**Kick-off: walking robotic hand**

Robotics laboratories want a hand that grips like a human one and can also leave the arm and crawl to an object on its own. We will sell it through integrators, who fit each hand to one laboratory's arm, floor and software. Plan for 20 a year.

**What it must do**
- A right hand with five digits and four separately controlled joints in each. It stands on its fingertips and crawls without a cable, at 15 mm/s or more, for 5 minutes on a charge.
- Press toward the palm with 15 N near the end of any digit, also when the digit is straight, for one second.
- Fingers: knuckle 80° in and 10° back, 20° sideways each way, outer two joints 80° in and 20° back. Thumb: 80° across the palm and 45° sideways.
- Any joint runs through its whole travel within 1 s, unloaded.
- Keep its pose when the drives are off, and know every joint angle at switch-on.

**Limits**
- 1 kg, ready to walk.
- 240 mm from the arm's face to the longest fingertip. Palm 95 mm wide, thumb aside.
- Dry laboratories, 10 to 35 °C, some floor dust.

**What it must fit**
- Arm adapter: four M3 screws on 20 x 16 mm and a 12 mm spigot, 2.5 mm high.
- Customers' software runs on a Raspberry Pi Zero 2 W (65 x 30 mm, M2.5 holes on 58 x 23 mm) with a 2.4 GHz gamepad.
- Four-cell lithium packs, 14.8 V.

**Service**
- The integrator takes off whatever serves only walking within 5 minutes, with hand tools, and can change a digit on the bench.

**Cost**
Build cost of 9,000 dollars or less at this volume.

We are a small robot maker with a machine shop and an assembly room. The usual suppliers are within reach: castings, mouldings, sheet metal, printing, gears, springs, heat treatment, finishing, electronics and special motors.

The designer's answer:

## What a fingertip asks of each joint

Two cases size the drives. The first is the 15 N press. I place it 4 mm short of the tip, with links of 44, 30 and 28 mm. A straight finger then loads its end joint with 15 N x 24 mm = 0.36 N m, its middle joint with 15 x 54 = 0.81 N m and its knuckle with 15 x 103 = 1.55 N m. The thumb's root axis lies further back, so it needs 15 x 113 = 1.70 N m.

The second case is walking. At the 1 kg limit the thumb, as the rear leg, may carry half the weight, 4.9 N. That is 0.55 N m at its root, 0.26 at its middle joint and 0.12 at its end joint, and the drives must give this much repeatedly.

## Holding a pose without current

Motors in a forearm with tendons would keep the fingers slim. But twenty joints need forty pulls, every outer pull also loads the inner joints, and the crawling hand would drag the forearm along. Spur gears in the fingers would need a brake at each joint.

I put a gearmotor and a single-start worm at every joint instead. With 5° of lead and 20° flanks it locks while friction stays above tan 5° x cos 20° = 0.082. The price is efficiency, about 0.28 from gearhead to joint.

## Three motor sizes

Peak joint torque is rotor constant x current x planetary ratio x 0.8 x wheel teeth x 0.28.

| Motor | Place | Rated, N m | Peak, N m |
|---|---|---|---|
| 8 x 15 mm | end joints, finger spread | 0.16 | 0.40 |
| 8 x 20 mm | middle joints, thumb spread | 0.34 | 0.85 |
| 10 x 26 mm | knuckles, thumb root | 0.67 | 1.68, thumb 1.78 |

At the fingers' limit of 1.6 A the straight thumb would press with only 1.68 / 0.113 = 14.8 N. Its root motor therefore gets 1.7 A for one second, at 13% more heat, and presses with 1.78 / 0.113 = 15.8 N.

The short motor cannot serve a middle joint, which needs 0.81 N m. The long one cannot serve an end joint: its rear would lie 5.8 mm from the middle joint, and the previous link's nose swings to 8.7 mm there at 25° back. The thumb spreads with the long motor because 4.9 N square to it asks 4.9 x 94 mm = 0.46 N m, above the short motor's peak. The long one gives it for moments, but its rating is 0.34 N m. In walking the controller therefore holds this motor to its rated 0.4 A, and the joint moves only while the sideways load on the thumb's tip is below 0.34 / 0.094 = 3.6 N. A stride that asks for more stalls there, and must be shortened in the crawling test.

All are made to order, with Hall sensors. At 19,400 rpm they turn every joint at 162°/s.

## Getting the knuckle drive out of the knuckle

Bend and spread cross within a few millimetres. A full 30-tooth wheel has a tip radius of 6.4 mm; on the bend axis it would run into the spread ear, which begins 3.4 mm above that axis. So the wheel sits 15 mm further back, and an 11 mm crank and a link carry its motion forward as a parallelogram, one to one.

The crank leans back 37.5° when the finger is straight, the middle of its -15° to 90° travel. At both ends it is then 52.5° from square to the link and keeps 11 x cos 52.5° = 6.7 mm of lever. Without the lean it would line up with the link at 90° and push nothing.

## Wheels, pins and bushes

A 15 N press puts 0.81 N m / 4.0 mm = 200 N on a middle joint's teeth. The wheels are phosphor bronze, throated to wrap the worm, which is hardened and polished 420 stainless steel. All twenty joints use the same worm.

Ball bearings of 3 mm bore and 6 mm outside have static ratings below 100 N, so hardened pins run in flanged bronze bushes. The spread axis has the highest bearing pressure, because a press tilts the finger on its pin: 15 N x 98 mm / 7.1 mm = 207 N at each bush. On the smaller one that is 207 / (2.02 x 2.5) = 41 MPa. A pin steps down toward its tip, so it goes in from one side.

At peak torque a single flat in the knuckle wheel would see roughly 1,680 N mm / (4.5 x 1.2² / 2 mm³) = 520 MPa, and hard-drawn phosphor bronze yields at roughly 450 MPa. The knuckle pin therefore has two opposite flats, and so have its bores in wheel, crank and cross piece. Even at the thumb's 1.7 A that leaves 1,780 / (4.5 x 1.2²) = 275 MPa. The middle joints' wheels keep a single flat, which sees roughly 850 / (4.5 x 1.02² / 2) = 360 MPa at peak and is now the closest to yield.

A ring magnet beside each wheel, magnetised across, gives the joint's angle at switch-on. Sensors on the rotors alone would need a homing run.

## A finger's bones and skin

The frames are milled from 7075-T6. They hold the reamed bearing seats and conduct heat from motors behind walls of under 0.8 mm, which printed nylon would not do.

The first link holds two drives whose wheel axes are square to each other, so it is two pieces that form a box. One lap lies on the keel and one under the tongue, 14 mm apart. The press gives 15 x 98 / 14 = 105 N at each lap, about 50 N a screw.

Covers, shells, fingertips, guards, clips, lead clamp and module carrier are nylon. Moulding would need 14 tools; at an assumed 4,000 dollars each, that is 560 dollars a hand over five years. Powder printing needs none and allows clips and hooks inside, so the cost aim settles it. For the same reason all digits use the same middle frame and end frame.

Nylon keeps heat in, so ribbed aluminium patches lie on the motor tubes of the middle and end joints and reach the air through windows. Bought knit cots with a nitrile coat give the tips grip.

## Four knuckles in one palm

Finger covers are just under 20 mm wide and the knuckles stand about 20 mm apart. One milled 6061-T6 frame carries all five forks at their different heights, each on two screws and two dowels. Separate plates would add joints between the digits. The thumb hangs under the rear deck, whose 7 mm spine takes the fingers' bending.

## Three wires across each joint

With the electronics in the palm, the three motors beyond a knuckle would send 21 wires across it. Instead each motor is soldered to its own small board, and supply, ground and a one-wire bus pass from board to board. They cross the joints beside the pins, close to the axes, and are clipped on both sides. Each digit has its own plug and 2.5 A fuse.

## A walking pack that comes off

Battery, computer, inertial sensor and gamepad receiver sit on one carrier at the wrist. Two M3 screws and two plugs release it and bare the arm's threads.

All motors at rated current a third of the time, plus the computer, draw 7.4 / 3 + 0.3 = 2.8 A. A 380 mAh pack lasts about 8 minutes at that rate.

## Building and servicing it

Plug, worm, guide and motor enter each housing through the motor bore, in that order. Film and board follow, then the wheel with its magnet. The next link's ears slide over and the pin goes in last. Finished digits go onto the palm frame, then the controller, the shells and the pack.

With the pack and the shells off, two screws and a plug release a finger. For the thumb the controller must be lifted first.

## Check against the brief

Two corners of the travel hold up the release: the model that follows doesn't reach them, and the buyer has yet to say whether they are needed. So do the cost, which is not summed yet, and sideways knocks, whose load on the spread wheels is not worked out.

- **Right hand, five digits, four joints in each:** met, with a motor of its own at each of the twenty joints.
- **15 N press:** to be tested; by calculation every digit gives 15.7 N or more, the straight thumb included. Sample digits with greased worms must confirm all of it, since the 0.28 is assumed, and the flats in the wheels of knuckles and middle joints need an overload test.
- **Crawling at 15 mm/s:** to be tested within the thumb's sideways limit; a 50 mm stride in 2.55 s is 20 mm/s, and 39 mm would still do.
- **5 minutes on a charge:** to be tested; about 8 expected.
- **Travel:** met for each joint with its neighbours out of the way. Finger knuckles turn 90° in and 15° back (80° and 10° asked) and 25° sideways (20°), outer joints 90° and 25° (80° and 20°), the thumb 90° across and 53° sideways (80° and 45°). Missed in corners: the little finger cannot spread 20° toward the ring finger when bent far in, and the thumb meets the palm cover in one corner. The controller keeps both out. Question to the buyer: can the laboratories do without these two corners? If not, slimmer covers at the little finger and a wider thumb opening in the palm cover have to be worked out.
- **Whole travel in 1 s:** to be tested; 115° / 162°/s = 0.71 s.
- **Pose with drives off:** to be tested with greased gears, since the friction margin is small.
- **Angles at switch-on:** to be tested; all twenty wheels carry a magnet for it.
- **Mass:** met, 818 g of the 1 kg allowed.
- **Length and palm width:** met, 214 mm of 240 and about 81 mm of 95.
- **Arm, computer and pack:** met, with four M3 threads on 20 x 16 mm, a 12 mm recess 3 mm deep for the 2.5 mm spigot, board holes on 58 x 23 mm and a four-cell 14.8 V pack.
- **Pack off in 5 minutes:** to be tested; two screws and two plugs.
- **Digit change on the bench:** met, by two screws and a plug once pack and shells are off, and for the thumb the controller too; the new digit's joints must then be zeroed.
- **Dust and 10 to 35 °C:** to be tested, at both ends of the range. Guards cover the middle and end gears, but the joints are not sealed, and the boards cut current above 60 °C.
- **Cost:** not costed. Printed covers and shared pieces serve it. Before release, the special motors and the milled pieces above all must be quoted and the sum held against 9,000 dollars.
- **Sideways knocks:** open. There is no slip clutch, so a sideways knock can damage a spread wheel. The load its teeth bear has to be worked out, and a clutch drawn in if a bump in crawling can exceed it.

Trade-offs I accept:
- The motors are not catalogue items, and their ratings hold for about a third of the time.
- Sideways, a straight finger pushes with only 0.40 / 0.098 = 4 N.
- The bronze wheels wear, and a worm comes out only after its bonded motor.
- Tooth backlash of 0.04 mm adds up to about 1.5 mm at a fingertip.

design.py (build123d, millimetres) builds the pieces and their assembly, and ends with product, the parts list, where each made piece names the folder of its shop programs. Its other words: bodies: what moves as one, the first standing still; joins: how the copies of a body hold; joints: a tree, each at 0 in the pose drawn; loops: pins that close a linkage; couples: gears, screws, belts and cables; order: each copy with the way it comes from, and how far; show: about six seconds of the product at work; yearly: how many are made in a year; spec: the ratings, loads, sizes and flows of such a product; drives: what moves each axis; tools: tool points with their payload; balances: it walks, flies, swims or balances; harnesses: wires and cables with their ends, holds and runs, cut to length. Part 1 of 3:

FILE: design.py
"""Walking robotic hand: five digits with four worm-driven joints each, and a battery and computer module at the wrist."""

import functools
import math
from collections import defaultdict
from types import SimpleNamespace

from build123d import *


# ---- Axes. Hand and links: x toward the fingertips, y toward the thumb, z out of the back.
HAND = Pos(-30, 60, 145.1) * Rot(0, 0, -57.5) * Rot(0, 37.8, 0) * Rot(4.6, 0, 0)
KNUCKLES = {"index": (98, 29.5, -9, 3), "middle": (100, 9.5, 0, 0), "ring": (97, -10.5, 0, -4), "little": (77.5, -31, -1, -7), "thumb": (42, 22, -27, 72)}  # x, y, z, fan
STANCE = {"index": (2, 14, 18, 38), "middle": (7, -2, 5.5, 38), "ring": (10.5, -20, 10.5, 18), "little": (88, -18, -3.5, -22), "thumb": (70, 12, 29.5, 18)}
FINGER_RANGES = ((-15, 90), (-25, 25), (-25, 90), (-25, 90))  # bend, spread, middle joint, end joint
THUMB_RANGES = ((0, 90), (-10, 53), (-25, 90), (-25, 90))
OVERRUN = 1.5  # degrees from the end of a range to its metal stop
SPREAD_X, SPREAD_Y, SPREAD_Z = 5, 2.5, 3.5  # the spread axis ahead of the bend axis and beside the finger's middle; its wheel above the finger's axes
FINGER_RISE = 6.2  # the finger's axes above the bend axis
FIRST, MIDDLE, TIP = 44, 30, 28
THUMB_REACH, THUMB_SHIFT, THUMB_FIRST = 19, -4.5, 40
LINK, CRANK, CRANK_LEAN = 15, 11, 37.5  # the knuckle's parallelogram; its cranks lean back when the finger is straight
LUG = (-CRANK * math.sin(math.radians(CRANK_LEAN)), CRANK * math.cos(math.radians(CRANK_LEAN)))

# ---- Worm gearing
MODULE, PRESSURE_ANGLE, LEAD_ANGLE, BACKLASH = 0.4, 20, 5, 0.04
WORM_D, WORM_ROOT, WORM_LENGTH, WORM_CHAMFER, WORM_LEAD, WORM_GAP = 5.4, 3.6, 5, 0.8, 1.26, 0.28  # gap: the groove's width at its root
SHAFT_D, SHAFT_FLAT, SHAFT_TIP, SHAFT_PLAY = 2.5, 1, 2, 0.03  # the flat lies within the worm; both journals are round, and the play comes off them
GUIDE_D, GUIDE_NECK, GUIDE_CHAMFER, WORM_PLAY = 6, 4, 0.15, 0.01
SHAFT_ROOT = 1.5  # within the case the shaft is the last stage's planet carrier
WORM_ROOM, PLUG_FLANGE, PLUG_PILOT = 5.8, 5.6, 4  # the flange stops on the floor of the worm's room, and the pilot is pressed into the nose
WHEEL_FACE, WHEEL_HUB = (-1.8, 1.3), 2.25
HOLLOW, HOLLOW_STEPS = 1.1, 3  # the teeth wrap the worm so far to each side, and run straight on from there
MAGNET_T, MAGNET_BOND, MAGNET_PLAY = 0.7, 0.1, 0.06  # the hub centres the ring, which stays 0.15 under the hub's thrust face, and 0.1 at its thickest

# ---- Pivots
# A pin steps down toward its tip: a round journal of d, a keyed length up to +-key, whose flats end in a shoulder, and a round pilot journal.
# turns: where the flats lie, in degrees; the knuckle's torque takes two.
FINGER_PIN = SimpleNamespace(name="Finger pin", d=3, flat=1.1, turns=(0,), key=WHEEL_HUB, pilot=2.02, bushes=("Pivot bush", "Small bush"))
KNUCKLE_PIN = SimpleNamespace(name="Knuckle pin", d=4, flat=1.6, turns=(0, 180), key=4.85, pilot=3, bushes=("Large bush", "Pivot bush"))
PIN_HEAD, PIN_SQUARE, PIN_LEAD = 4, 3.2, 0.2  # the finger pin's head, across corners and flats
PRESS, WHEEL_PRESS = 0.02, 0.01
BUSH_D, BUSH_W, FLANGE_D, FLANGE_W, BUSH_PLAY = 6, 2.5, 7.2, 0.6, 0.04  # under 45 MPa with 15 N on the fingertip
LINK_PIN_D, LINK_PIN_PLAY = 2, 0.05  # the link's holes, and what the eyes are wider
CORNER, LEAD_IN, WALL = 1.5, 0.3, 0.8

# ---- Drives. centres: wheel to worm; face: wheel axis to the motor's face; land: the guide's length in the bore
SMALL = SimpleNamespace(teeth=20, centres=6.3, face=4.2, motor=8, land=1.25, hub=5, magnet=7, pin=FINGER_PIN, wheel="Finger wheel", guide="Short guide", plug="Short plug", ring="Finger magnet")
LARGE = SimpleNamespace(teeth=30, centres=8.3, face=5.9, motor=10, land=2, hub=6, magnet=10, pin=KNUCKLE_PIN, wheel="Knuckle wheel", guide="Long guide", plug="Long plug", ring="Knuckle magnet")
MOTOR_LENGTHS = {"Short motor": 15, "Long motor": 20, "Knuckle motor": 26}
MOTOR_SEAT, BOND = 13, 0.05  # length and play of the bonded seat
TERMINALS, TERMINAL_X, TERMINAL_PITCH, TERMINAL_D, TERMINAL_HOLE = 7, 14, 1, 0.3, 0.5  # three phases and four pins of the rotor's Hall sensors, behind the motor's face
TERMINAL_ROW = [(k - TERMINALS // 2) * TERMINAL_PITCH for k in range(TERMINALS)]

# ---- Link frames; sizes across are half widths
CHEEK_R, SLOT = 4, 2.3
HEAD = SLOT + BUSH_W - FLANGE_W
TUBE, TUBE_ROUND = SMALL.motor / 2 + WALL, 4
TUBE_END, NOSE = SMALL.face + MOTOR_SEAT, SMALL.face + WALL
ROOF, SEAT = SMALL.centres + TUBE, SMALL.centres - TUBE
EAR_IN, EAR_OUT, EAR_R = 4.9, 6.3, 3.2
RAIL_END, CHIN, GUARD_T, TONGUE_Z = 9, 2.5, 0.9, 9
STOP_OUT, STOP_L, BEAK = 5.9, 2.2, 5.5  # the lugs that the next link's ears meet; the beak of a cross piece's ear, which meets the spread housing's tail
TAIL_T, TAIL_END, TAIL_HOLES, TAIL_Z = 2.4, 28.8, (22, 26.5), 4.3  # the spread housing's lap on the first frame's keel
SADDLE_X, SADDLE_STOP, SADDLE_W = 7, 8.2, 2.5  # its saddle under the frame's tongue begins with a shoulder, against which the tongue ends
TONGUE_Y, TONGUE_HOLE, TONGUE_THREAD, HEAD_ROOM = 0.3, 1.7, 2.75, (3.4, 0.55)  # the tongue's two screws, and the room for their low heads
THUMB_TAIL = MOTOR_LENGTHS["Long motor"] - MOTOR_LENGTHS["Short motor"]  # the thumb, as the rear leg, spreads by the long motor
KEEL_TOP = SPREAD_Z - TUBE - TAIL_T
KEEL_BOTTOM = KEEL_TOP - 2
THUMB_SPREAD_Z = KEEL_TOP - TUBE
LAP_Y, LAP_HOLE = TAIL_Z - SPREAD_Y, 1.8
TAIL_EDGE, FENCE = 0.2, 0.6  # the tail's edge lies against a fence on the keel
FENCE_Y = SPREAD_Y - TAIL_EDGE
BRIDGE, TANG_END, TANG, TIP_SCREW_X, TIP_SCREW_SEAT = (7.8, 10.8), 21, 3, 16, -5.7
SCREW_D, SCREW_HOLE, SCREW_HEAD = 1.6, 1.9, 3.5  # M1.6, with its hole and counterbore in the covers

# ---- Knuckles
FORK_IN = 4.9
FORK_OUT = FORK_IN + BUSH_W - FLANGE_W
BASE_TUBE = LARGE.motor / 2 + WALL
FOOT = LARGE.centres + BASE_TUBE
FOOT_HOLES, FOOT_THREAD = ((-3, -5), (3, 5)), 4
FOOT_DOWELS, DOWEL_D, DOWEL_L, DOWEL_HOLE, DOWEL_DEPTH = ((3, -5), (-3, 5)), 2, 6, 2.02, 3.2
HUB_R, HUB, COLLAR_D, COLLAR = 3, 4.7, 5.4, KNUCKLE_PIN.key
LUG_R, LUG_W, SPINE, THROAT, CRANK_SLOT, CRANK_STEP = 2.3, 3.4, 2, -3.7, 6.8, 2.4
LINK_IN, LINK_OUT, LINK_H, LINK_BRIDGE = 3.5, 6, 4, (4.5, 7.5)
LINK_BELLY = 2.5  # it lands on the fork's cheeks at both ends of the bend
GREASE_HOLE, OIL_HOLE, OIL_AT = 1.5, 1, (LUG[0] - 0.6, 0)

# ---- Finger skins. Rows: x, half width, bottom, top, fullness
COVER_WALL, EDGE_WALL, JOINT_GAP = 1.2, 0.9, 0.3
COVER_SEAM = ((7.5, -2.7), (16, 2.2))  # y, z: the palm-side half leans over the back half and locks its clips
LEAN_BACK, LEAN_ON = 15, 10  # the covers' edges at the back of a joint
FIRST_SKIN = ((-3, 9.9, -8.5, 12.8, 3.2), (8, 9.9, -8.8, 12.7, 3.1), (20, 9.9, -9.2, 12.6, 2.9), (33, 9.9, -9.1, 12.5, 2.6), (46, 9.6, -8.5, 12.1, 2.4))
THUMB_SKIN = ((2, 10.8, -15.4, 12.3, 3.8), (13, 11, -15.5, 12.5, 3.8), (24, 10.8, -14.7, 12.5, 3.6), (33, 10.2, -11.7, 12.5, 3), (42, 9.6, -8.5, 12.1, 2.4))
MIDDLE_SKIN = ((-1, 9.6, -8.5, 12.9, 2.4), (10, 9.8, -8.7, 12.7, 2.4), (20, 9.7, -8.7, 12.5, 2.4), (31, 9.3, -8.5, 12.2, 2.4))
TIP_SKIN = ((-1, 9.4, -8.3, 12.7, 2.4), (7, 9.5, -8.3, 12, 2.3), (14, 9.4, -8.2, 11, 2.1), (20, 8.7, -7.7, 9.6, 2), (24, 7, -6.2, 7.6, 2), (26.8, 4.3, -3.8, 4.8, 2), (TIP, 1.4, -1, 1.8, 2))
# keel, tongue, patch: lengths back from the joint; screw: where the palm-side cover is fixed; hook: where the wires come in
# laps, ties: the screws of keel and tongue; saddle: where that ends; spread_z: the height of the spread wheel
FIRST_LINK = SimpleNamespace(name="First", length=FIRST, skin=FIRST_SKIN, keel=30, tongue=FIRST - SADDLE_STOP, patch=29.5, screw=(-12.5, 0), side=-1, hook=(5.1, 7.6),
                             housing="Spread housing", motor="Short motor", laps=TAIL_HOLES, ties=(10, 16.8), saddle=TUBE_END + CORNER + LEAD_IN, spread_z=SPREAD_Z)
THUMB_LINK = SimpleNamespace(name="Thumb", length=THUMB_FIRST, skin=THUMB_SKIN, keel=15.2, tongue=THUMB_FIRST - SADDLE_STOP, patch=16, screw=(-12.5, -2), side=1, hook=(5.6, -8.3),
                             housing="Thumb housing", motor="Long motor", laps=[x + THUMB_TAIL for x in TAIL_HOLES], ties=(10, 13.5), saddle=15.3, spread_z=THUMB_SPREAD_Z)
MIDDLE_LINK = SimpleNamespace(name="Middle", length=MIDDLE, skin=MIDDLE_SKIN, keel=15, tongue=None, patch=14, screw=(-12.5, 0))
PATCH_END, PATCH_W, PATCH_EDGE, PATCH_TOP, PATCH_ROUND, PATCH_GAP = 3.8, 5.6, 11.3, 12.7, 2, 0.2
PATCH_FOOT, PATCH_STEP = 8.5, 10.1  # under the cover the corners stay square
RIB_COUNT, RIB_PITCH, RIB_GAP, RIB_DEPTH = 7, 1.45, 0.6, 0.6
CLIP_X, CLIP_BARB = (-13, -10.6), 0.6
BUNDLE, HOOK_MOUTH, HOOK_L, JOINT_HOOK = 1.8, 0.7, 1.8, (-4.5, 7.4)  # three jumper wires, and what grips them beside each joint
HOOK_R, CLIP_L, CLIP_FOOT = BUNDLE / 2 + WALL, 2, 1.8
CAP_WALL, CAP_SOLE, CAP_GRIP, BAND_D = 1.3, 3, 0.3, 1.2
CAP_SLITS = {"Short cap": (-16, -1, -3.5, 3.5, 2.5), "Little cap": (-16, 2, -6, 6, 5)}
CUFF_SLANT, KNIT_PITCH, KNIT_GAP, KNIT_DEPTH, KNIT_LENGTHS = 9, 1.8, 0.7, 0.45, (9, 15, 19, 15, 9)  # the long cots' cuff rises to the back, where the knit lies bare
BANDS = {"Cap band": (14, 0), "Upper band": (9, 8)}  # from the end joint; slant, away from its crease
CAPS = {"index": "Long cap", "middle": "Long cap", "ring": "Short cap", "little": "Little cap", "thumb": "Short cap"}
CAP_SHAPES = {"Long cap": (STANCE["middle"][3], 26), "Short cap": (STANCE["ring"][3], 6), "Little cap": (STANCE["little"][3], 6)}  # bend, cuff

# ---- Joint board
BOARD_L, BOARD_W, BOARD_T, BOARD_GAP = 14, 9, 0.8, 1.35
BOARD_TERMINALS = BOARD_GAP + BOARD_L / 2 - TERMINAL_X
FILM, FILM_T = (12.2, 9.4, 0.3), 0.2  # 0.1 of polyester with 0.05 of adhesive on each face, between the board and its seat
BOARD_PADS, PAD_PITCH = {"J1": (-2.8, -3.4), "J2": (4.6, -3.4)}, 1.4

# ---- Palm. Sections: x, then points (y, z) from the middle of the back round by the thumb's side
PALM_SKIN = (
    (8, (0, 17), (12, 16), (22, 11.5), (25.5, 0), (24, -11), (19, -18), (10, -20), (0, -20), (-10, -20), (-19, -17), (-25, -10), (-27, 0), (-23, 11), (-12, 16)),
    (24, (0, 18), (14, 16.5), (27, 10.5), (32.5, -2), (32, -15), (26, -25), (14, -29), (0, -29), (-13, -28), (-27, -24), (-34, -13), (-34, 0), (-29, 11), (-15, 17)),
    (43, (0, 18), (17, 16), (32, 9.5), (38, -4), (39, -17), (33, -28), (17, -32), (0, -31), (-16, -28), (-35, -24), (-41, -13), (-40, 0), (-34, 12.5), (-17, 17)),
    (62, (0, 17), (18, 15), (33, 7), (39, -5), (39.5, -17), (36, -28), (19, -29), (0, -23), (-18, -22), (-37, -21), (-41, -12), (-40.5, 0), (-35.5, 13.8), (-18, 16.5)),
    (79, (0, 15), (18, 13), (33, 4), (39, -7), (40, -18), (37, -28), (19, -29), (0, -20), (-18, -20), (-36, -20), (-40.5, -12), (-40, -1), (-34.5, 11), (-18, 14)),
    (95, (0, 9), (18, 7), (33, 0), (38, -9), (40, -18), (38, -28), (19, -29), (0, -20), (-18, -20), (-36, -20), (-40, -12), (-38, -3), (-32, 4), (-18, 8)))
PALM_WALL, PALM_SEAM, PALM_REAR, SEAM_GAP = 1.5, -12, 10, 0.4
SHELL_FRONT = ((67, 50), (70, 38), (76, 33), (87, 22), (87, 14), (84, 2), (83, -5), (73, -17), (71, -24), (67, -36), (68, -50))
COVER_FRONT = ((91, 50), (92, 20, 3), (94, 17, 3), (93, 0), (90, -20.5, 3), (73, -20.5, 1), (70, -50))
PANEL_SEAM = ((5, -8.5), (28, -15.5), (41.5, -18.2), (45.5, -14.2, 4), (51.3, -16, 2), (53, -23.4), (70, -29))
SHELL_RECESS = ((PALM_REAR - 1, -2.5), (17, 0), (17.5, 6.5), (PALM_REAR - 1, 9.5))
SHELL_SCREW = (13.5, 3.5)
SHELL_RIBS, SHELL_RIB_W = ((60, 19.3, 7), (60, 0.2, 9.5)), 2.4  # x, y, underside: they back the tongues between the knuckles
SHELL_POSTS, PANEL_POSTS = ((23, 23), (60, 0.2)), ((21.8, -25.6), (47, -17.5))
COVER_POSTS = ((20, 12), (56, -12), (72, 0), (58, 14))
SPINE_T, SPINE_Y, BELLY_T, BELLY_END = 7, (-15.5, 19), 5, 68  # the frame is thicker where the fingers bend it most
FRAME_T, FORK_HOLE, FORK_SINK, POST_HOLE, M3_HOLE = 3, 2.2, 4.5, 2.4, 3.4
DECK = KNUCKLES["thumb"][2] + FOOT  # underside of the frame's rear deck
WRIST_Y, WRIST_W, WRIST_X, WRIST_Z, WRIST_BEVEL = 1, 15, (-4, 3, 18), (-17, 13.5), 3
WRIST_BOLTS = ((11, WRIST_Y - 6.5), (11, WRIST_Y + 6.5))
SHORT_THREAD, SHELL_THREAD, BOLT_THREAD = 4.5, 6, 8
WRIST_FACE = (20, 16)  # four M3 threads for an arm's adapter
CLAMP_AT, CLAMP_EYE, CLAMP_BORE, CLAMP_W, CLAMP_T = (14.5, WRIST_Y - WRIST_W, 1), (-4.2, 6.5), 5.4, 5, 2  # its screw; from there to the lead
SOCKET, SOCKET_MOUTH, SOCKET_PITCH = (9, 4.4, 9.2), (2.8, 3.2, 7.6), 1.25  # Molex PicoBlade, five ways, wire to wire: long, thick, wide
SOCKET_AT = Pos(-5, -7.5, -3.5) * Rot(0, 0, 205)  # its rear face, from the clamp's screw; x points out of its mouth
SOCKET_WALL, SOCKET_SLEEVE, SOCKET_LEDGE, SOCKET_PLAY, CLAMP_LIP = 1.2, 6, 0.7, 0.1, (4.3, 1.8)
COLLAR_SCREWS = ((2.5, WRIST_Y - 9.5), (2.5, WRIST_Y + 9.5))
CONTROLLER, CONTROLLER_AT, CONTROLLER_HOLES, SPACER = (32, 34), (35, 3), ((-12.5, 13.5), (4, -5)), 6
PCB_T, BATTERY_HOLE, BATTERY_PADS = 1.6, 1.9, ((-13.4, -8.6), (-8.2, -8.6))

# ---- Palm frame and pad, seen from the back; a last number rounds the corner
DECK_PLAN = ((WRIST_X[1], -10), (14, -10, 2), (18.5, -28.6, 3), (25, -28.6, 2), (28, -16, 3), (48, -14), (48, 3, 2), (51, 5), (51, 19), (33, 19, 3), (27, 26, 2), (19.5, 26, 2), (15, 14, 3), (WRIST_X[1], 14))
RISER_PLAN = ((38.5, -14.95), (48, -14), (48, 3, 2), (51, 5), (51, 19), (49.5, 19))
MIDDLE_LANDING = ((38.5, -14.95), (42, -20, 2), (70, -20), (72, -18.5, 3), (87, -18.5, 2), (91, 3), (91, 16), (89, 20.5), (50, 20.5), (49.5, 19))
LITTLE_LANDING = ((52, -16), (52, -33, 2), (56, -37, 2), (68.5, -37, 2), (70, -20), (70, -16))
INDEX_LANDING = ((64, 17.5), (89, 17.5), (89, 20.5), (89, 36.4, 2), (81, 36.4, 3), (64, 31, 2))
INDEX_WEB, THUMB_LEAD_WINDOW = (64, 89, 17.5, 20.5), (18.5, 27, -7, 7.5, 2)
PAD, PAD_AT, PAD_T, PAD_HOLE, THUMB_OPENING = (22, 20, 3), (77, -5, -23.5), 1.5, 4.6, (-25, 40, -13, 13.5, 5)

# ---- Module
CARRIER_WALL, CARRIER_BACK = 2.5, -8
PI, PI_HOLES, PI_T, STACK_Y, STACK_Z, STANDOFF = (30, 65), (23, 58), 1.4, 0, -12, 25  # Raspberry Pi Zero outline and M2.5 pattern
HEADER_AT, USB_AT = (11.5, 19.05), (0, 28.5)  # on the power board; the header takes the computer's pins 1 to 10
USB_HEIGHT, USB_LEGS, USB_LEG_D = 13, 13.14, 2.3
IMU, IMU_AT, IMU_HOLES = (13, 13), (-23, -15, 23.5), ((-3, 3), (3, -3))
BATTERY, BATTERY_AT = (66, 13, 25), (-18, -25.5, -34)
STRAP_T, STRAPS = 1.5, {"Wide strap": (-32, 22), "Narrow strap": (0, 13)}  # x, width
TAB_T, LONG_TAB, ROUND_TAB = 1, (12, 7.5, 2.5), 7.5
TRAY_WALL, TRAY_LIP, TRAY_STOP, TRAY_PLAY, NUT_DEPTH = 2, 10, 5, 0.3, 1.2

SIDE = Plane.XZ
ABOVE = (Align.CENTER, Align.CENTER, Align.MIN)
BELOW = (Align.CENTER, Align.CENTER, Align.MAX)
AXLE = Plane((0, 0, 0), x_dir=(0, 0, 1), z_dir=(0, 1, 0))  # a wheel or pin in its housing, with the flat toward the worm


# ================================================================ Sketches and features

def outline(*corners):
    """A polygon; a third number rounds its corner."""
    with BuildSketch() as sketch:
        Polygon(*[c[:2] for c in corners], align=None)
        for x, y, radius in (c for c in corners if len(c) == 3):
            fillet(sketch.vertices().sort_by_distance((x, y, 0))[0], radius)
    face = sketch.face()
    return face if face.normal_at().Z > 0 else -face


def panel(x0, x1, y0, y1, radius=None):
    return outline(*[(x, y, radius) if radius else (x, y) for x, y in ((x0, y0), (x1, y0), (x1, y1), (x0, y1))])


def discs(d, *centres):
    with BuildSketch() as sketch:
        with Locations(*centres or [(0, 0)]):
            Circle(d / 2)
    return sketch.sketch


def lever(r0, end, r1):
    """Two circles, the first at the origin, joined by their tangents."""
    way, open_by = math.atan2(end[1], end[0]), math.acos((r0 - r1) / math.hypot(*end))
    touch = lambda c, r, s: (c[0] + r * math.cos(way + s * open_by), c[1] + r * math.sin(way + s * open_by))
    with BuildSketch() as sketch:
        add(outline(touch((0, 0), r0, -1), touch(end, r1, -1), touch(end, r1, 1), touch((0, 0), r0, 1)))
        add(discs(2 * r0))
        add(discs(2 * r1, end))
    return sketch.sketch


def keyed(d, flat, turns=(0,)):
    """A round section with a flat at each turn from +x."""
    with BuildSketch() as sketch:
        Circle(d / 2)
        for turn in turns:
            add(Rot(0, 0, turn) * panel(flat, d, -d, d), mode=Mode.SUBTRACT)
    return sketch.sketch


def pad(sketch, plane, start, end, mode=Mode.ADD):
    """Extrudes a sketch between two offsets of a plane."""
    return extrude(plane.offset(start) * sketch, amount=end - start, dir=plane.z_dir, mode=mode)


def pocket(sketch, plane, start, end):
    pad(sketch, plane, start, end, Mode.SUBTRACT)


def squared(d, across_flats):
    with BuildSketch() as sketch:
        Circle(d / 2)
        Rectangle(across_flats, across_flats, mode=Mode.INTERSECT)
    return sketch.sketch


def lead_in(at, out, d, size=LEAD_IN):
    with Locations(Plane(at, z_dir=out)):
        Cone(d / 2, d / 2 + size, size, align=BELOW, mode=Mode.SUBTRACT)


def keyed_bore(plane, pin=KNUCKLE_PIN, half_length=COLLAR, press=PRESS):
    """The pin comes in from the plane's +z."""
    pocket(keyed(pin.d - press, pin.flat, pin.turns), plane, -half_length, half_length)
    lead_in(plane.offset(half_length).origin, plane.z_dir, 2 * (pin.flat + PIN_LEAD - LEAD_IN))


def ear_bores(plane):
    """A square for the finger pin's head in the ear on the plane's +z, and a round hole for its pilot in the other."""
    pocket(squared(PIN_HEAD - PRESS, PIN_SQUARE - PRESS), plane, 0, EAR_OUT)
    pocket(discs(FINGER_PIN.pilot - PRESS), plane, -EAR_OUT, 0)
    lead_in(plane.offset(EAR_OUT).origin, plane.z_dir, FINGER_PIN.d)


def bush_seats(x, half_width):
    pocket(discs(BUSH_D, (x, 0)), SIDE, -half_width, half_width)
    for side in (-1, 1):
        lead_in((x, side * half_width, 0), (0, side, 0), BUSH_D)


def plug_shoulder(size):
    return size.face - size.land + FLANGE_W


def worm_seats(size, z):
    """The stepped bore for a motor, its guide, the worm and the plug."""
    for d, end in ((size.motor + BOND, -size.face), (GUIDE_D, WORM_LENGTH / 2), (WORM_ROOM, plug_shoulder(size)), (PLUG_PILOT, LINK)):
        pocket(discs(d, (0, z)), Plane.YZ, -FIRST, end)


def beak(limit):
    """The point of a cross piece's ear, with x toward the finger; its flank is the stop of the spread."""
    return Rot(0, 0, limit + OVERRUN) * outline((0, -EAR_R), (BEAK, -EAR_R), (BEAK, 1 - EAR_R), (2, 2))


PITCHES = {1.6: 0.35, 2: 0.4, 2.5: 0.45, 3: 0.5}


def tapped(at, out, d, depth):
    """A blind thread; its core hole goes two pitches further and ends in the drill's point."""
    core, floor = (d - PITCHES[d]) / 2, depth + 2 * PITCHES[d]
    with BuildPart(mode=Mode.PRIVATE) as hole:
        revolve(SIDE * outline((0, 0), (d / 2, 0), (d / 2, -depth), (core, -depth), (core, -floor), (0, -floor - core * math.tan(math.radians(20)))), Axis.Z)
    add(Plane(at, z_dir=out) * hole.part, mode=Mode.SUBTRACT)


# ================================================================ Gearing

def make_worm():
    flank = (WORM_D - WORM_ROOT + 0.2) / 2 * math.tan(math.radians(PRESSURE_ANGLE))
    root, crest, gap = WORM_ROOT / 2, WORM_D / 2 + 0.1, WORM_GAP / 2
    with BuildPart() as groove:
        with BuildLine() as path:
            Helix(WORM_LEAD, WORM_LEAD, root)
        sweep(SIDE * outline((root, -gap), (crest, -gap - flank), (crest, gap + flank), (root, gap)), path.wire(), is_frenet=True)
    with BuildPart() as worm:
        Cylinder(WORM_D / 2, WORM_LENGTH, rotation=(0, 0, 90))
        chamfer(worm.edges().filter_by(GeomType.CIRCLE), WORM_CHAMFER)
        for turn in range(-3, 3):
            add(Pos(0, 0, turn * WORM_LEAD) * groove.part, mode=Mode.SUBTRACT)
        pocket(keyed(SHAFT_D, SHAFT_FLAT + SHAFT_PLAY / 2), Plane.XY, -WORM_LENGTH, WORM_LENGTH)
    return worm.part


def pitch_radius(size):
    return MODULE * size.teeth / math.cos(math.radians(LEAD_ANGLE)) / 2


def throat(z):
    """How much further out the teeth are cut at z beside the worm's middle."""
    return WORM_D / 2 - math.sqrt((WORM_D / 2) ** 2 - z ** 2)


def tooth_flank(size, z, side):
    """Radius and angle of a flank's foot, middle and tip, z beside the worm's middle: where the worm's thread touches as the two roll together."""
    rise, slope = WORM_LEAD / 2 / math.pi, math.tan(math.radians(PRESSURE_ANGLE))
    rolling = size.teeth * rise

    def touch(x):
        depth = size.centres - x
        radius = math.hypot(depth, z)
        thread = rise * math.atan2(z, depth) + side * ((WORM_GAP - BACKLASH) / 2 + (radius - WORM_ROOT / 2) * slope)
        y = (rolling - x) / (rise * z / radius ** 2 - side * slope * depth / radius)
        return math.hypot(x, y), math.atan2(y, x) - (y - thread) / rolling

    foot = tip = size.centres - WORM_D / 2 + throat(z)
    while touch(tip)[0] < pitch_radius(size) + MODULE:
        tip += 0.001
    return [touch(x) for x in (foot, (foot + 2 * tip) / 3, tip)]


def toothing(size, z):
    """The teeth in one plane, the first one on +x, with round roots."""
    step, root = 2 * math.pi / size.teeth, size.centres - WORM_D / 2 + throat(z) - MODULE / 4
    rising, falling = tooth_flank(size, z, -1), tooth_flank(size, z, 1)[::-1]
    at = lambda k, r, angle: (r * math.cos(k * step + angle), r * math.sin(k * step + angle))
    with BuildSketch() as sketch:
        with BuildLine():
            for k in range(size.teeth):
                ThreePointArc(*[at(k, *p) for p in rising])
                Line(at(k, *rising[-1]), at(k, *falling[0]))
                ThreePointArc(*[at(k, *p) for p in falling])
                ThreePointArc(at(k, *falling[-1]), at(k + 0.5, root, (falling[-1][1] + rising[0][1]) / 2), at(k + 1, *rising[0]))
        make_face()
    return sketch.sketch


def worm_wheel(size):
    """Hard-drawn bronze CuSn8 under a polished steel worm, which it wraps and touches along lines on one or two teeth.
    The flanks' mean pressure is 0.4 GPa in walking and 0.55 at the rated torque; the peak, near standstill, gives 0.85, and 0.88 at the thumb's root."""
    levels = [Pos(0, 0, z) * toothing(size, z) for z in (HOLLOW * k / HOLLOW_STEPS for k in range(-HOLLOW_STEPS, HOLLOW_STEPS + 1))]
    twist = math.degrees(math.tan(math.radians(LEAD_ANGLE)) / pitch_radius(size))
    run_out = lambda level, by: Pos(0, 0, by) * Rot(0, 0, twist * by) * level
    with BuildPart() as wheel:
        loft([run_out(levels[0], WHEEL_FACE[0] + HOLLOW), *levels, run_out(levels[-1], WHEEL_FACE[1] - HOLLOW)], ruled=True)
        Cylinder((size.hub - MAGNET_PLAY) / 2, 2 * WHEEL_HUB)
        keyed_bore(Plane.XY, size.pin, WHEEL_HUB, WHEEL_PRESS)
    return wheel.part


def make_finger_wheel():
    return worm_wheel(SMALL)


def make_knuckle_wheel():
    return worm_wheel(LARGE)


def guide_length(size):
    return size.face - WORM_LENGTH / 2 - WORM_PLAY


def worm_guide(size):
    """A bronze bush that carries the shaft and takes the worm's thrust on its neck. It is pressed in up to a 0.02 feeler on the worm, and the motor is bonded against it."""
    with BuildPart() as guide:
        Cylinder((GUIDE_D + PRESS) / 2, size.land, align=ABOVE)
        chamfer(guide.edges().sort_by(Axis.Z)[-1], GUIDE_CHAMFER)
        Cylinder(GUIDE_NECK / 2, guide_length(size), align=ABOVE)
        Hole(SHAFT_D / 2)
    return guide.part


def make_short_guide():
    return worm_guide(SMALL)


def make_long_guide():
    return worm_guide(LARGE)


def worm_plug(size):
    """The front guide, pressed into the nose from within. Its seat is reamed in line with the rear guide's, and its flange takes the thrust."""
    with BuildPart() as plug:
        pad(discs(PLUG_PILOT + PRESS), Plane.XY, -WALL, size.land)
        chamfer(plug.edges().sort_by(Axis.Z)[0], GUIDE_CHAMFER)
        pad(discs(PLUG_FLANGE), Plane.XY, size.land - FLANGE_W, size.land)
        pad(discs(GUIDE_NECK), Plane.XY, size.land, guide_length(size))
        Hole(SHAFT_TIP / 2)
    return plug.part


def make_short_plug():
    return worm_plug(SMALL)


def make_long_plug():
    return worm_plug(LARGE)


def flanged_bush(journal):
    """z = 0 is the face under the flange. Pressing in closes the bore by 0.02."""
    with BuildPart() as bush:
        pad(discs(BUSH_D + PRESS), Plane.XY, 0, BUSH_W - FLANGE_W)
        chamfer(bush.edges().sort_by(Axis.Z)[-1], GUIDE_CHAMFER)
        pad(discs(FLANGE_D), Plane.XY, -FLANGE_W, 0)
        Hole((journal + BUSH_PLAY) / 2)
    return bush.part


def make_small_bush():
    return flanged_bush(FINGER_PIN.pilot)


def make_pivot_bush():
    return flanged_bush(FINGER_PIN.d)


def make_large_bush():
    return flanged_bush(KNUCKLE_PIN.d)


def pin_profile(pin):
    """Diameter and z of each corner, from the tip on; a cone leads on to each step."""
    end = EAR_OUT if pin is FINGER_PIN else FORK_IN + BUSH_W
    head = [(pin.d, EAR_IN), (PIN_HEAD, EAR_IN + LEAD_IN), (PIN_HEAD, end)] if pin is FINGER_PIN else [(pin.d, end)]
    return [(pin.pilot - 2 * LEAD_IN, -end), (pin.pilot, LEAD_IN - end), (pin.pilot, -pin.key), (pin.d, 2 * LEAD_IN - pin.key), *head]


def pivot_pin(pin):
    corners = [(d / 2, z) for d, z in pin_profile(pin)]
    with BuildPart() as shaft:
        revolve(SIDE * outline((0, corners[0][1]), *corners, (0, corners[-1][1])), Axis.Z)
        for turn in pin.turns:
            pocket(Rot(0, 0, turn) * panel(pin.flat, pin.d, -pin.d, pin.d), Plane.XY, -pin.key, pin.key)
        if pin is FINGER_PIN:
            pocket(discs(2 * PIN_HEAD) - squared(2 * PIN_HEAD, PIN_SQUARE), Plane.XY, EAR_IN, EAR_OUT)
    return shaft.part


def make_finger_pin():
    return pivot_pin(FINGER_PIN)


def make_knuckle_pin():
    return pivot_pin(KNUCKLE_PIN)


def make_link_pin():
    with BuildPart() as pin:
        Cylinder((LINK_PIN_D + PRESS) / 2, 2 * LINK_OUT)
        chamfer(pin.edges().filter_by(GeomType.CIRCLE), PIN_LEAD)
    return pin.part


# ================================================================ Link frames

def wheel_slot(end, play=0.0):
    return panel(play - pitch_radius(SMALL) - 2 * MODULE, end, play - SLOT, SLOT - play, CORNER)


def stop_lugs():
    """The next link's ears meet one lug on the nose as the joint stretches, and one on the keel as it curls."""
    back, on = (math.radians(a) for a in (OVERRUN - FINGER_RANGES[2][0], FINGER_RANGES[2][1] + OVERRUN))
    over = lambda x: (x, (EAR_R + x * math.sin(back)) / math.cos(back))
    under = lambda z: (-(EAR_R + z * math.cos(on)) / math.sin(on), z)
    top, rear = ROOF - TUBE_ROUND, -EAR_R - STOP_L
    return [outline(over(NOSE - STOP_L), over(NOSE), (NOSE, top), (NOSE - STOP_L, top)), outline(under(KEEL_BOTTOM), under(KEEL_TOP), (rear, KEEL_TOP), (rear, KEEL_BOTTOM))]


def gear_head(keel=None, tongue=None):
    """The body that all small drives share: a motor tube along -x, and two cheeks round the joint's axis, which is y."""
    with BuildSketch() as profile:
        add(outline((-TUBE_END, 0), (CHEEK_R, 0), (NOSE, CHIN), (NOSE, ROOF), (-TUBE_END, ROOF)))
        add(panel(0, NOSE, SMALL.centres, ROOF) - discs(2 * ROOF), mode=Mode.SUBTRACT)
        if keel:  # these cheeks stand out beyond the wheel's teeth
            add(panel(-keel, 0, KEEL_BOTTOM, 0))
            Circle(-KEEL_BOTTOM)
        if tongue:
            add(outline((-tongue, ROOF), (-tongue, TONGUE_Z), (-TUBE_END, TONGUE_Z, CORNER), (-TUBE_END, SEAT), (-NOSE, SEAT), (-NOSE, ROOF)))
        add(panel(-FIRST, -CHEEK_R, KEEL_TOP, SEAT, CORNER), mode=Mode.SUBTRACT)
        Circle(CHEEK_R)
    with BuildPart() as head:
        pad(profile.sketch, SIDE, -TUBE, TUBE)
        pad(outline((-TUBE, KEEL_BOTTOM), (TUBE, KEEL_BOTTOM), (TUBE, ROOF, TUBE_ROUND), (-TUBE, ROOF, TUBE_ROUND)), Plane.YZ, -FIRST, ROOF, Mode.INTERSECT)
        relief = outline((-FIRST, KEEL_BOTTOM), (ROOF, KEEL_BOTTOM), (ROOF, ROOF), (WALL - SMALL.face, ROOF), (WALL - SMALL.face, SEAT), (-FIRST, SEAT))
        for side in (-1, 1):
            pocket(relief, SIDE, side * HEAD, side * TUBE)
            for lug in stop_lugs() if keel else []:
                pad(lug, SIDE, side * HEAD, side * STOP_OUT)
        pocket(wheel_slot(2 * NOSE), Plane.XY, KEEL_BOTTOM, CHIN)
        pocket(wheel_slot(SMALL.face), Plane.XY, KEEL_BOTTOM, SMALL.centres - WORM_ROOT / 2)
        worm_seats(SMALL, SMALL.centres)
        bush_seats(0, HEAD)
    return head.part


def make_gear_guard():
    """Shuts the wheel's slot toward the floor and the next link, and keeps the grease in"""
    radius = -KEEL_BOTTOM
    with BuildPart() as guard:
        pad(lever(radius, (-ROOF, 0), radius), SIDE, -SLOT, SLOT)
        pocket(lever(radius - GUARD_T, (-ROOF, 0), radius - GUARD_T), SIDE, -SLOT, SLOT)
        pad(wheel_slot(2 * NOSE, BOND), Plane.XY, KEEL_BOTTOM, CHIN, Mode.INTERSECT)
    return guard.part


def tongue_screws(link, start=0.0):
    return [(start + x, link.side * TONGUE_Y) for x in link.ties]


def proximal_frame(link):
    with BuildPart() as frame:
        add(gear_head(link.keel, link.tongue))
        for side in (-1, 1):  # rails for the back cover's clips
            pad(panel(-TUBE_END, -RAIL_END, SEAT, SMALL.centres), SIDE, side * TUBE, side * EAR_OUT)
        with BuildSketch(mode=Mode.PRIVATE) as fence:
            add(panel(-link.keel, -CHEEK_R, KEEL_TOP, 0))
            add(panel(-FIRST, -CHEEK_R, KEEL_TOP + FENCE, SEAT, CORNER), mode=Mode.SUBTRACT)
        pad(fence.sketch, SIDE, link.side * FENCE_Y, link.side * HEAD)
        pocket(discs(LAP_HOLE, *[(x - link.length, link.side * LAP_Y) for x in link.laps]), Plane.XY, KEEL_BOTTOM, KEEL_TOP)
        pocket(discs(TONGUE_HOLE, *tongue_screws(link, -link.length)), Plane.XY, TONGUE_Z, ROOF)
        pocket(discs(SCREW_D, link.screw), Plane.XY, KEEL_BOTTOM, KEEL_TOP + FENCE)
    return frame.part


def make_first_frame():
    return proximal_frame(FIRST_LINK)


def make_thumb_frame():
    return proximal_frame(THUMB_LINK)


def make_middle_frame():
    with BuildSketch() as ear:
        add(outline((-MIDDLE, -EAR_R), (-MIDDLE + 6, -EAR_R, CORNER), (-TUBE_END - 1.5, SEAT, 3), (-RAIL_END, SEAT), (-RAIL_END, SMALL.centres), (-TUBE_END - 2, SMALL.centres, 3), (-MIDDLE + 8, EAR_R, CORNER), (-MIDDLE, EAR_R)))
        add(discs(2 * EAR_R, (-MIDDLE, 0)))
    with BuildPart() as frame:
        add(gear_head(MIDDLE_LINK.keel))
        for side in (-1, 1):
            pad(ear.sketch, SIDE, side * TUBE, side * EAR_OUT)
        pocket(panel(-MIDDLE - EAR_R, -TUBE_END, -EAR_IN, EAR_IN), Plane.XY, -ROOF, ROOF)
        ear_bores(Plane(Pos(-MIDDLE, 0, 0) * AXLE.location))
        pocket(discs(SCREW_D, MIDDLE_LINK.screw), Plane.XY, KEEL_BOTTOM, KEEL_TOP)
    return frame.part


def saddle_axis(link):
    """y of the frame's motor bore in the spread housing."""
    return link.side * (SMALL.centres - link.spread_z)


def saddle_threads(link):
    return [(-x, saddle_axis(link) + link.side * (SMALL.motor + BOND) / 2, SPREAD_Y + TONGUE_Y) for x in link.ties]


def spread_housing(link):
    """The tail laps on the frame's keel and the saddle fills its tongue, so that the link is a box 15 deep: under 100 MPa with 15 N on the tip.
    The shoulder at the tail's root stops the beak of the cross piece."""
    end, top, root, shoulder = link.laps[-1] + TAIL_END - TAIL_HOLES[-1], ROOF - TUBE_ROUND, -BEAK - CORNER, -CHEEK_R
    axis, upper_face = saddle_axis(link), link.side * (KEEL_TOP + TAIL_T - link.spread_z)
    post = lambda y: panel(link.side * TUBE, y, SPREAD_Y - SADDLE_W, SPREAD_Y + SADDLE_W)
    with BuildSketch() as saddle:
        add(lever((SMALL.motor + BOND) / 2, (-link.side * FIRST, 0), (SMALL.motor + BOND) / 2).moved(Pos(axis, SPREAD_Y)))
        add(post(axis + link.side * TUBE), mode=Mode.INTERSECT)
    with BuildSketch() as roots:
        add(panel(-TUBE_END - CORNER, -TUBE_END, -TUBE, TUBE))
        add(panel(-FIRST, -TUBE_END, -TUBE, TUBE, CORNER), mode=Mode.SUBTRACT)
    under_saddle, over_tail = roots.faces().sort_by(Axis.Y)
    with BuildPart() as housing:
        add(gear_head())
        pad(outline((-end, TAIL_EDGE), (-TUBE_END - 3.5, TAIL_EDGE), (-TUBE_END - 1, SEAT, 3), (root, SEAT), (root, EAR_R, CORNER), (shoulder, EAR_R), (shoulder, top), (-end, top)), SIDE, -TUBE - TAIL_T, -TUBE)
        pocket(panel(-end, -TUBE_END - CORNER - 1, upper_face - link.side * FILM_T, upper_face), Plane.XY, 0, ROOF)  # room for the parts on the frame's board
        pad(saddle.sketch, Plane.YZ, -link.saddle, -SADDLE_STOP)
        pad(post(axis + link.side * TUBE), Plane.YZ, -SADDLE_STOP, -SADDLE_X)
        pad(over_tail, Plane.XY, SEAT, top)
        if link.saddle > TUBE_END:
            pad(under_saddle, Plane.XY, SEAT, SPREAD_Y + SADDLE_W)
        worm_seats(SMALL, SMALL.centres)
        pocket(discs(SCREW_D, *[(-x, TAIL_Z) for x in link.laps]), SIDE, -TUBE - TAIL_T, -TUBE)
        for mouth in saddle_threads(link):
            tapped(mouth, (0, link.side, 0), SCREW_D, TONGUE_THREAD)
    return housing.part


def make_spread_housing():
    return spread_housing(FIRST_LINK)


def make_thumb_housing():
    return spread_housing(THUMB_LINK)


def make_end_frame():
    half = [(0, EAR_OUT), (BRIDGE[1], EAR_OUT, 1), (BRIDGE[1], TANG, CORNER), (TANG_END, TANG, 1)]
    with BuildPart() as frame:
        pad(outline(*half, *[(x, -y, *r) for x, y, *r in reversed(half)]), Plane.XY, -EAR_R, EAR_R)
        pad(discs(2 * EAR_R), SIDE, -EAR_OUT, EAR_OUT)
        pocket(panel(-2 * EAR_R, BRIDGE[0], -EAR_IN, EAR_IN, CORNER), Plane.XY, -EAR_R, EAR_R)
        ear_bores(AXLE)
        pocket(discs(SCREW_D, (TIP_SCREW_X, 0)), Plane.XY, -EAR_R, EAR_R)
    return frame.part


# ================================================================ Knuckles

def make_knuckle_fork():
    """The base of a digit: the worm under the crank's axis, and two cheeks that reach on to the bend axis."""
    nose, rear, seat = LARGE.face + WALL, -LARGE.face - MOTOR_SEAT, BASE_TUBE - LARGE.centres
    with BuildSketch() as profile:
        add(outline((rear, -FOOT), (nose, -FOOT, 1), (nose, -8, 3), (nose + 4, -CHEEK_R, 3), (LINK, -CHEEK_R), (LINK, 0), (-CHEEK_R, 0), (-CHEEK_R, seat, 2), (rear, seat)))
        add(lever(CHEEK_R, (LINK, 0), CHEEK_R))
    with BuildPart() as fork:
        pad(profile.sketch, SIDE, -FORK_OUT, FORK_OUT)
        pocket(panel(rear, 2 * LINK, -FORK_IN, FORK_IN), Plane.XY, seat, CHEEK_R)
        pocket(panel(-NOSE, 2 * LINK, -FORK_IN, FORK_IN, 2), Plane.XY, -CHEEK_R - 0.4, seat)
        pocket(panel(-pitch_radius(LARGE) - 2 * MODULE, LARGE.face, -SLOT, SLOT, CORNER), Plane.XY, WORM_ROOT / 2 - LARGE.centres, seat)
        worm_seats(LARGE, -LARGE.centres)
        lead_in((rear, 0, -LARGE.centres), (-1, 0, 0), LARGE.motor + BOND)
        bush_seats(0, FORK_OUT)
        bush_seats(LINK, FORK_OUT)
        pocket(discs(DOWEL_HOLE, *FOOT_DOWELS), Plane.XY, -FOOT, FOOT_THREAD - FOOT)
        for x, y in FOOT_HOLES:
            tapped((x, y, -FOOT), (0, 0, -1), 2, FOOT_THREAD)
    return fork.part


def make_crank():
    with BuildPart() as crank:
        pad(lever(EAR_R, (0, CRANK), LUG_R), SIDE, -HUB, HUB)
        for side in (-1, 1):  # room for the link's bars
            pocket(panel(-EAR_R, EAR_R, CRANK_STEP, 2 * CRANK), SIDE, side * LUG_W, side * HUB)
        pad(discs(COLLAR_D), SIDE, -COLLAR, COLLAR)
        pocket(panel(-EAR_R, EAR_R, -EAR_R, CRANK_SLOT), SIDE, -SLOT, SLOT)
        pocket(discs(LINK_PIN_D + LINK_PIN_PLAY, (0, CRANK)), SIDE, -HUB, HUB)
        pocket(discs(GREASE_HOLE, (0, CRANK)), Plane.YZ, -EAR_R, 0)
        keyed_bore(Plane(Rot(180, 0, 0) * AXLE.location))
    return crank.part


def make_knuckle_link():
    with BuildPart() as link:
        pad(lever(LINK_H / 2, (LINK, 0), LINK_H / 2), SIDE, -LINK_OUT, LINK_OUT)
        pad(outline((-1, 0), (2, -LINK_BELLY, 2), (LINK - 2, -LINK_BELLY, 2), (LINK + 1, 0)), SIDE, -LINK_OUT, LINK_OUT)
        for start, end in ((-LINK, LINK_BRIDGE[0]), (LINK_BRIDGE[1], 2 * LINK)):
            pocket(panel(start, end, -LINK_IN, LINK_IN, 1), Plane.XY, -LINK_H, LINK_H)
        pocket(panel(0, LINK, -LINK_IN, LINK_IN), Plane.XY, -LINK_H, LINK_H / 2 - 1.2)
        pocket(discs(LINK_PIN_D, (0, 0), (LINK, 0)), SIDE, -LINK_OUT, LINK_OUT)
    return link.part


def cross_pivots():
    """The collars on the bend axis and the eye for the link, which both kinds of cross piece have."""
    pad(discs(COLLAR_D), SIDE, -COLLAR, COLLAR)
    pad(discs(2 * LUG_R, LUG), SIDE, -LUG_W, LUG_W)
    pocket(discs(LINK_PIN_D + LINK_PIN_PLAY, LUG), SIDE, -HUB, HUB)
    keyed_bore(AXLE)


def make_cross_piece():
    level = FINGER_RISE + SPREAD_Z
    with BuildSketch() as ear:
        add(outline((LUG[0] - LUG_R, -SPINE), (HUB_R, -SPINE, 2), (SPREAD_X + 1.3, SPREAD_Y - 2.9), (SPREAD_X - 1.9, SPREAD_Y + 2.55), (-1, SPINE, 2), (LUG[0] - LUG_R, SPINE)))
        add(discs(2 * EAR_R, (SPREAD_X, SPREAD_Y)))
        add(Pos(SPREAD_X, SPREAD_Y) * beak(FINGER_RANGES[1][1]))
    with BuildSketch() as hub:
        with BuildLine():
            Polyline((HUB_R, 0), (HUB_R, level - EAR_IN), (-HUB_R, level - EAR_IN), (-HUB_R, 0))
            ThreePointArc((-HUB_R, 0), (0, -HUB_R), (HUB_R, 0))
        make_face()
    with BuildPart() as cross:
        pad(outline((0, 0), (HUB_R, level - EAR_OUT), (LINK, level - EAR_OUT), (LINK, level + EAR_OUT), (LUG[0], level + EAR_OUT, 2), LUG), SIDE, -EAR_OUT, EAR_OUT)
        pad(ear.sketch, Plane.XY, 0, 2 * level, Mode.INTERSECT)
        pad(lever(HUB_R, LUG, LUG_R), SIDE, -SPINE, SPINE)
        pad(hub.sketch, SIDE, -HUB, HUB)
        pocket(panel(THROAT, LINK, level - EAR_IN, level + EAR_IN, CORNER), SIDE, -EAR_OUT, EAR_OUT)
        cross_pivots()
        pocket(discs(OIL_HOLE, OIL_AT), Plane.XY, LUG[1], 2 * level)
        ear_bores(Plane((SPREAD_X, SPREAD_Y, level), x_dir=(0, -1, 0), z_dir=(0, 0, -1)))
    return cross.part

def make_thumb_cross():
    near, far = THUMB_SHIFT + EAR_OUT, THUMB_SHIFT - EAR_OUT
    with BuildPart() as cross:
        pad(outline((near, 0), (near, THUMB_REACH), (far, THUMB_REACH), (far, 9.5, 3), (-1.5, -1)), SIDE, -LUG_W, LUG_W)
        pad(discs(2 * HUB_R), SIDE, -HUB, HUB)
        pad(discs(2 * LUG_W, (0, THUMB_REACH)), Plane.YZ, far, near)
        pad(beak(THUMB_RANGES[1][1]), Plane((0, 0, THUMB_REACH), x_dir=(0, 0, 1), z_dir=(-1, 0, 0)), -near, -far)
        pocket(panel(THUMB_SHIFT - EAR_IN, THUMB_SHIFT + EAR_IN, THUMB_REACH - 6.5, 2 * THUMB_REACH, CORNER), SIDE, -HUB, HUB)
        cross_pivots()
        ear_bores(Plane((THUMB_SHIFT, 0, THUMB_REACH), x_dir=(0, -1, 0), z_dir=(1, 0, 0)))
    return cross.part


# ================================================================ Finger skins

def oval(half_width, bottom, top, fullness, grow=0.0):
    """A finger's section; fullness 2 is an ellipse, more is squarer."""
    swell = lambda v: math.copysign(abs(v) ** (2 / fullness), v) if abs(v) > 1e-9 else 0
    turns = [math.radians(quarter + a) for quarter in (-90, 0, 90, 180) for a in (0, 18, 45, 72)]
    points = [((half_width + grow) * swell(math.cos(t)), (top + bottom) / 2 + ((top - bottom) / 2 + grow) * swell(math.sin(t))) for t in turns]
    return closed_curve(points)


def closed_curve(points):
    return Face(Wire([Edge.make_spline([Vector(p) for p in points], periodic=True, parameters=list(range(len(points) + 1)))]))


def sections(rows, grow=0.0):
    return [Plane.YZ.offset(x) * oval(*size, grow) for x, *size in rows]


def row_at(rows, x):
    a, b = next((a, b) for a, b in zip(rows, rows[1:]) if a[0] <= x <= b[0])
    return tuple(u + (v - u) * (x - a[0]) / (b[0] - a[0]) for u, v in zip(a, b))


def joint_edge(x, way):
    """A cover's edge at a joint, from the palm side to the back: way is 1 where the cover starts, -1 where it ends."""
    reach, x = 16, x + way * JOINT_GAP
    return [(x + way * reach, -reach), (x, 0), (x + way * reach * math.tan(math.radians(LEAN_ON if way > 0 else LEAN_BACK)), reach)]


def skirt(x):
    """Two curved lips that run under the next cover and close the joint's gap."""
    size, hinge = FIRST_SKIN[-1][1:], Axis((x, 0, 0), (0, 1, 0))
    with BuildPart() as lips:
        for outer, inner, start, sweep_by in ((-0.4, -2.1, -LEAN_BACK - 16, 10), (-1.2, -2, -LEAN_BACK - 10, 46)):
            with BuildSketch(mode=Mode.PRIVATE) as band:
                add(oval(*size, outer))
                add(oval(*size, inner), mode=Mode.SUBTRACT)
                add(panel(STOP_OUT + 0.1, ROOF, 3.5, ROOF), mode=Mode.INTERSECT)
            revolve((Plane.YZ.offset(x) * band.sketch).rotate(hinge, start), hinge, sweep_by)
        mirror(about=SIDE)
    return lips.part


def wire_hook(y):
    return discs(BUNDLE, (y, 0)) + panel(y - HOOK_MOUTH / 2, y + HOOK_MOUTH / 2, -HOOK_R, 0)


def make_wire_clip():
    """A hook on a foot; the wires are pressed in through its mouth, one by one."""
    with BuildPart() as clip:
        pad(discs(2 * HOOK_R) + panel(-CLIP_FOOT, 0, 0, HOOK_R), Plane.YZ, -CLIP_L / 2, CLIP_L / 2)
        pocket(wire_hook(0), Plane.YZ, -CLIP_L, CLIP_L)
    return clip.part


@functools.cache
def sleeve(name):
    """Both halves of a link's cover in one, with the clips, the wire hooks and the screw boss inside."""
    link = {"First": FIRST_LINK, "Thumb": THUMB_LINK, "Middle": MIDDLE_LINK}[name]
    end, screw = link.length, (link.length + link.screw[0], link.screw[1])
    start = {"First": [(5, -16), (4, 0, 6), (-1.6, 10, 3), (-1.6, 16)], "Thumb": [(7, -16), (7, -12, 2), (4.5, -9, 2), (4.5, 4, 6), (9, 16)], "Middle": joint_edge(0, 1)}[name]
    hooks = [link.hook, (end + JOINT_HOOK[0], JOINT_HOOK[1])] if link.tongue else []
    with BuildPart() as room:
        loft(sections(link.skin[:1], -EDGE_WALL) + sections(link.skin[1:-1], -COVER_WALL) + sections(link.skin[-1:], -EDGE_WALL))
        if link is FIRST_LINK:  # room for the spread motor's tube
            pad(panel(SPREAD_Y - ROOF - 0.25, 0, SPREAD_Z - TUBE, SPREAD_Z + TUBE, TUBE_ROUND), Plane.YZ, 0, TUBE_END + 1)
        barb, flank = EAR_OUT - CLIP_BARB, EAR_OUT + 0.1
        for side in (-1, 1):  # a clip under each rail, and a rib on top of it; both pass the fins
            clip = [(ROOF, -0.2), (flank + 0.3, -0.2), (barb, SEAT - 0.3), (barb, SEAT), (flank, SEAT), (flank, SMALL.centres), (barb, SMALL.centres), (barb, SMALL.centres + 1.2), (ROOF, SMALL.centres + 1.2)]
            pocket(outline(*[(side * y, z) for y, z in clip]), Plane.YZ, end + CLIP_X[0], end + CLIP_X[1])
            pocket(panel(side * barb, side * ROOF, 3, SMALL.centres + 1.2), Plane.YZ, end - RAIL_END + 0.1, end - RAIL_END + 1.1)
        for x, y in hooks:
            pocket(panel(y - math.copysign(HOOK_R, y), math.copysign(16, y), -HOOK_R, HOOK_R), Plane.YZ, x - HOOK_L / 2, x + HOOK_L / 2)
            pad(wire_hook(y), Plane.YZ, x - HOOK_L / 2, x + HOOK_L / 2)
        pocket(discs(5.2, screw), Plane.XY, -16, KEEL_BOTTOM - (2 if link is THUMB_LINK else 0))
        pocket(discs(3.6, screw), Plane.XY, -16, KEEL_BOTTOM)
    with BuildPart() as cover:
        loft(sections(link.skin))
        add(room.part, mode=Mode.SUBTRACT)
        pocket(outline((-10, -16), *start, (-10, 16)), SIDE, -16, 16)
        pocket(outline((end + 10, -16), *joint_edge(end, -1), (end + 10, 16)), SIDE, -16, 16)
        with BuildSketch(mode=Mode.PRIVATE) as window:
            add(panel(end - link.patch - PATCH_GAP, end + 10, -PATCH_W - PATCH_GAP, PATCH_W + PATCH_GAP, PATCH_ROUND + PATCH_GAP))
            if link.tongue:
                with Locations((end - link.patch, 0)):
                    Ellipse(2.6, 4.4)
        pocket(window.sketch, Plane.XY, SMALL.centres + 2, 16)
        pocket(Pos(end, 0) * patch_plan(link, PATCH_GAP), Plane.XY, PATCH_FOOT, PATCH_STEP + PATCH_GAP)
        if link.tongue:
            add(skirt(end))
            pocket(discs(HEAD_ROOM[0], *tongue_screws(link)), Plane.XY, TONGUE_Z, ROOF + HEAD_ROOM[1])
        pocket(discs(SCREW_HOLE, screw), Plane.XY, -16, KEEL_BOTTOM)
        pocket(discs(SCREW_HEAD, screw), Plane.XY, -16, cover_screw_seat(link))
    return cover.part


def cover_screw_seat(link):
    return KEEL_BOTTOM - (4.4 if link is THUMB_LINK else 1)


def cover_half(name, mode):
    with BuildPart() as half:
        add(sleeve(name))
        pad(outline(*[(-y, z) for y, z in reversed(COVER_SEAM)], *COVER_SEAM, (16, 16), (-16, 16)), Plane.YZ, -FIRST, 2 * FIRST, mode)
    return half.part


def make_first_back_cover():
    return cover_half("First", Mode.INTERSECT)


def make_first_palm_cover():
    return cover_half("First", Mode.SUBTRACT)


def make_thumb_back_cover():
    return cover_half("Thumb", Mode.INTERSECT)


def make_thumb_palm_cover():
    return cover_half("Thumb", Mode.SUBTRACT)


def make_middle_back_cover():
    return cover_half("Middle", Mode.INTERSECT)


def make_middle_palm_cover():
    return cover_half("Middle", Mode.SUBTRACT)


def patch_plan(link, grow, radius=None):
    return panel(-link.patch - grow, grow - PATCH_END, -PATCH_W - grow, PATCH_W + grow, radius)


def patch_grooves():
    """y and floor of each groove."""
    return [(y, PATCH_TOP - RIB_DEPTH - (PATCH_TOP - PATCH_EDGE) * (y / PATCH_W) ** 2) for y in ((k - RIB_COUNT // 2) * RIB_PITCH for k in range(RIB_COUNT))]


def patch_section():
    with BuildSketch() as section:
        with BuildLine():
            ThreePointArc((PATCH_W, PATCH_EDGE), (0, PATCH_TOP), (-PATCH_W, PATCH_EDGE))
            Polyline((-PATCH_W, PATCH_EDGE), (-PATCH_W, PATCH_FOOT), (PATCH_W, PATCH_FOOT), (PATCH_W, PATCH_EDGE))
        make_face()
        add(panel(-TUBE, TUBE, 0, ROOF, TUBE_ROUND), mode=Mode.SUBTRACT)
    return section.sketch


def covered_heads(link):
    return [at for at in tongue_screws(link, -link.length) if at[0] > -link.patch] if link.tongue else []


def plain_patch(link):
    with BuildPart() as patch:
        pad(patch_section(), Plane.YZ, -link.patch, -PATCH_END)
        pocket(patch_plan(link, WALL) - patch_plan(link, 0, PATCH_ROUND), Plane.XY, PATCH_STEP, PATCH_TOP)
    return patch.part


def ribbed_patch(link):
    """Cooling fins, milled from flat bar. They lie on the motor tube, and reach the air through the back cover's window."""
    with BuildPart() as patch:
        add(plain_patch(link))
        for y, floor in patch_grooves():
            pocket(panel(y - RIB_GAP / 2, y + RIB_GAP / 2, floor, 2 * ROOF), Plane.YZ, -link.patch, -PATCH_END)
        for at in covered_heads(link):
            pocket(discs(HEAD_ROOM[0], at), Plane.XY, TONGUE_Z, ROOF + HEAD_ROOM[1])
    return patch.part


def make_first_patch():
    return ribbed_patch(FIRST_LINK)


def make_thumb_patch():
    return ribbed_patch(THUMB_LINK)


def make_middle_patch():
    return ribbed_patch(MIDDLE_LINK)


def make_fingertip():
    with BuildPart() as tip:
        loft(sections(TIP_SKIN))
        loft(sections([row_at(TIP_SKIN, x) for x in (-1, 7, BRIDGE[1] + CORNER)], -EDGE_WALL), mode=Mode.SUBTRACT)
        pocket(outline((-10, -16), *joint_edge(0, 1), (-10, 16)), SIDE, -16, 16)
        pocket(panel(-TANG - 0.25, TANG + 0.25, -EAR_R, EAR_R + 0.4), Plane.YZ, 0, TANG_END + 0.3)
        pocket(discs(SCREW_HOLE, (TIP_SCREW_X, 0)), Plane.XY, -16, 0)
        pocket(discs(SCREW_HEAD, (TIP_SCREW_X, 0)), Plane.XY, -16, TIP_SCREW_SEAT)
    return tip.part
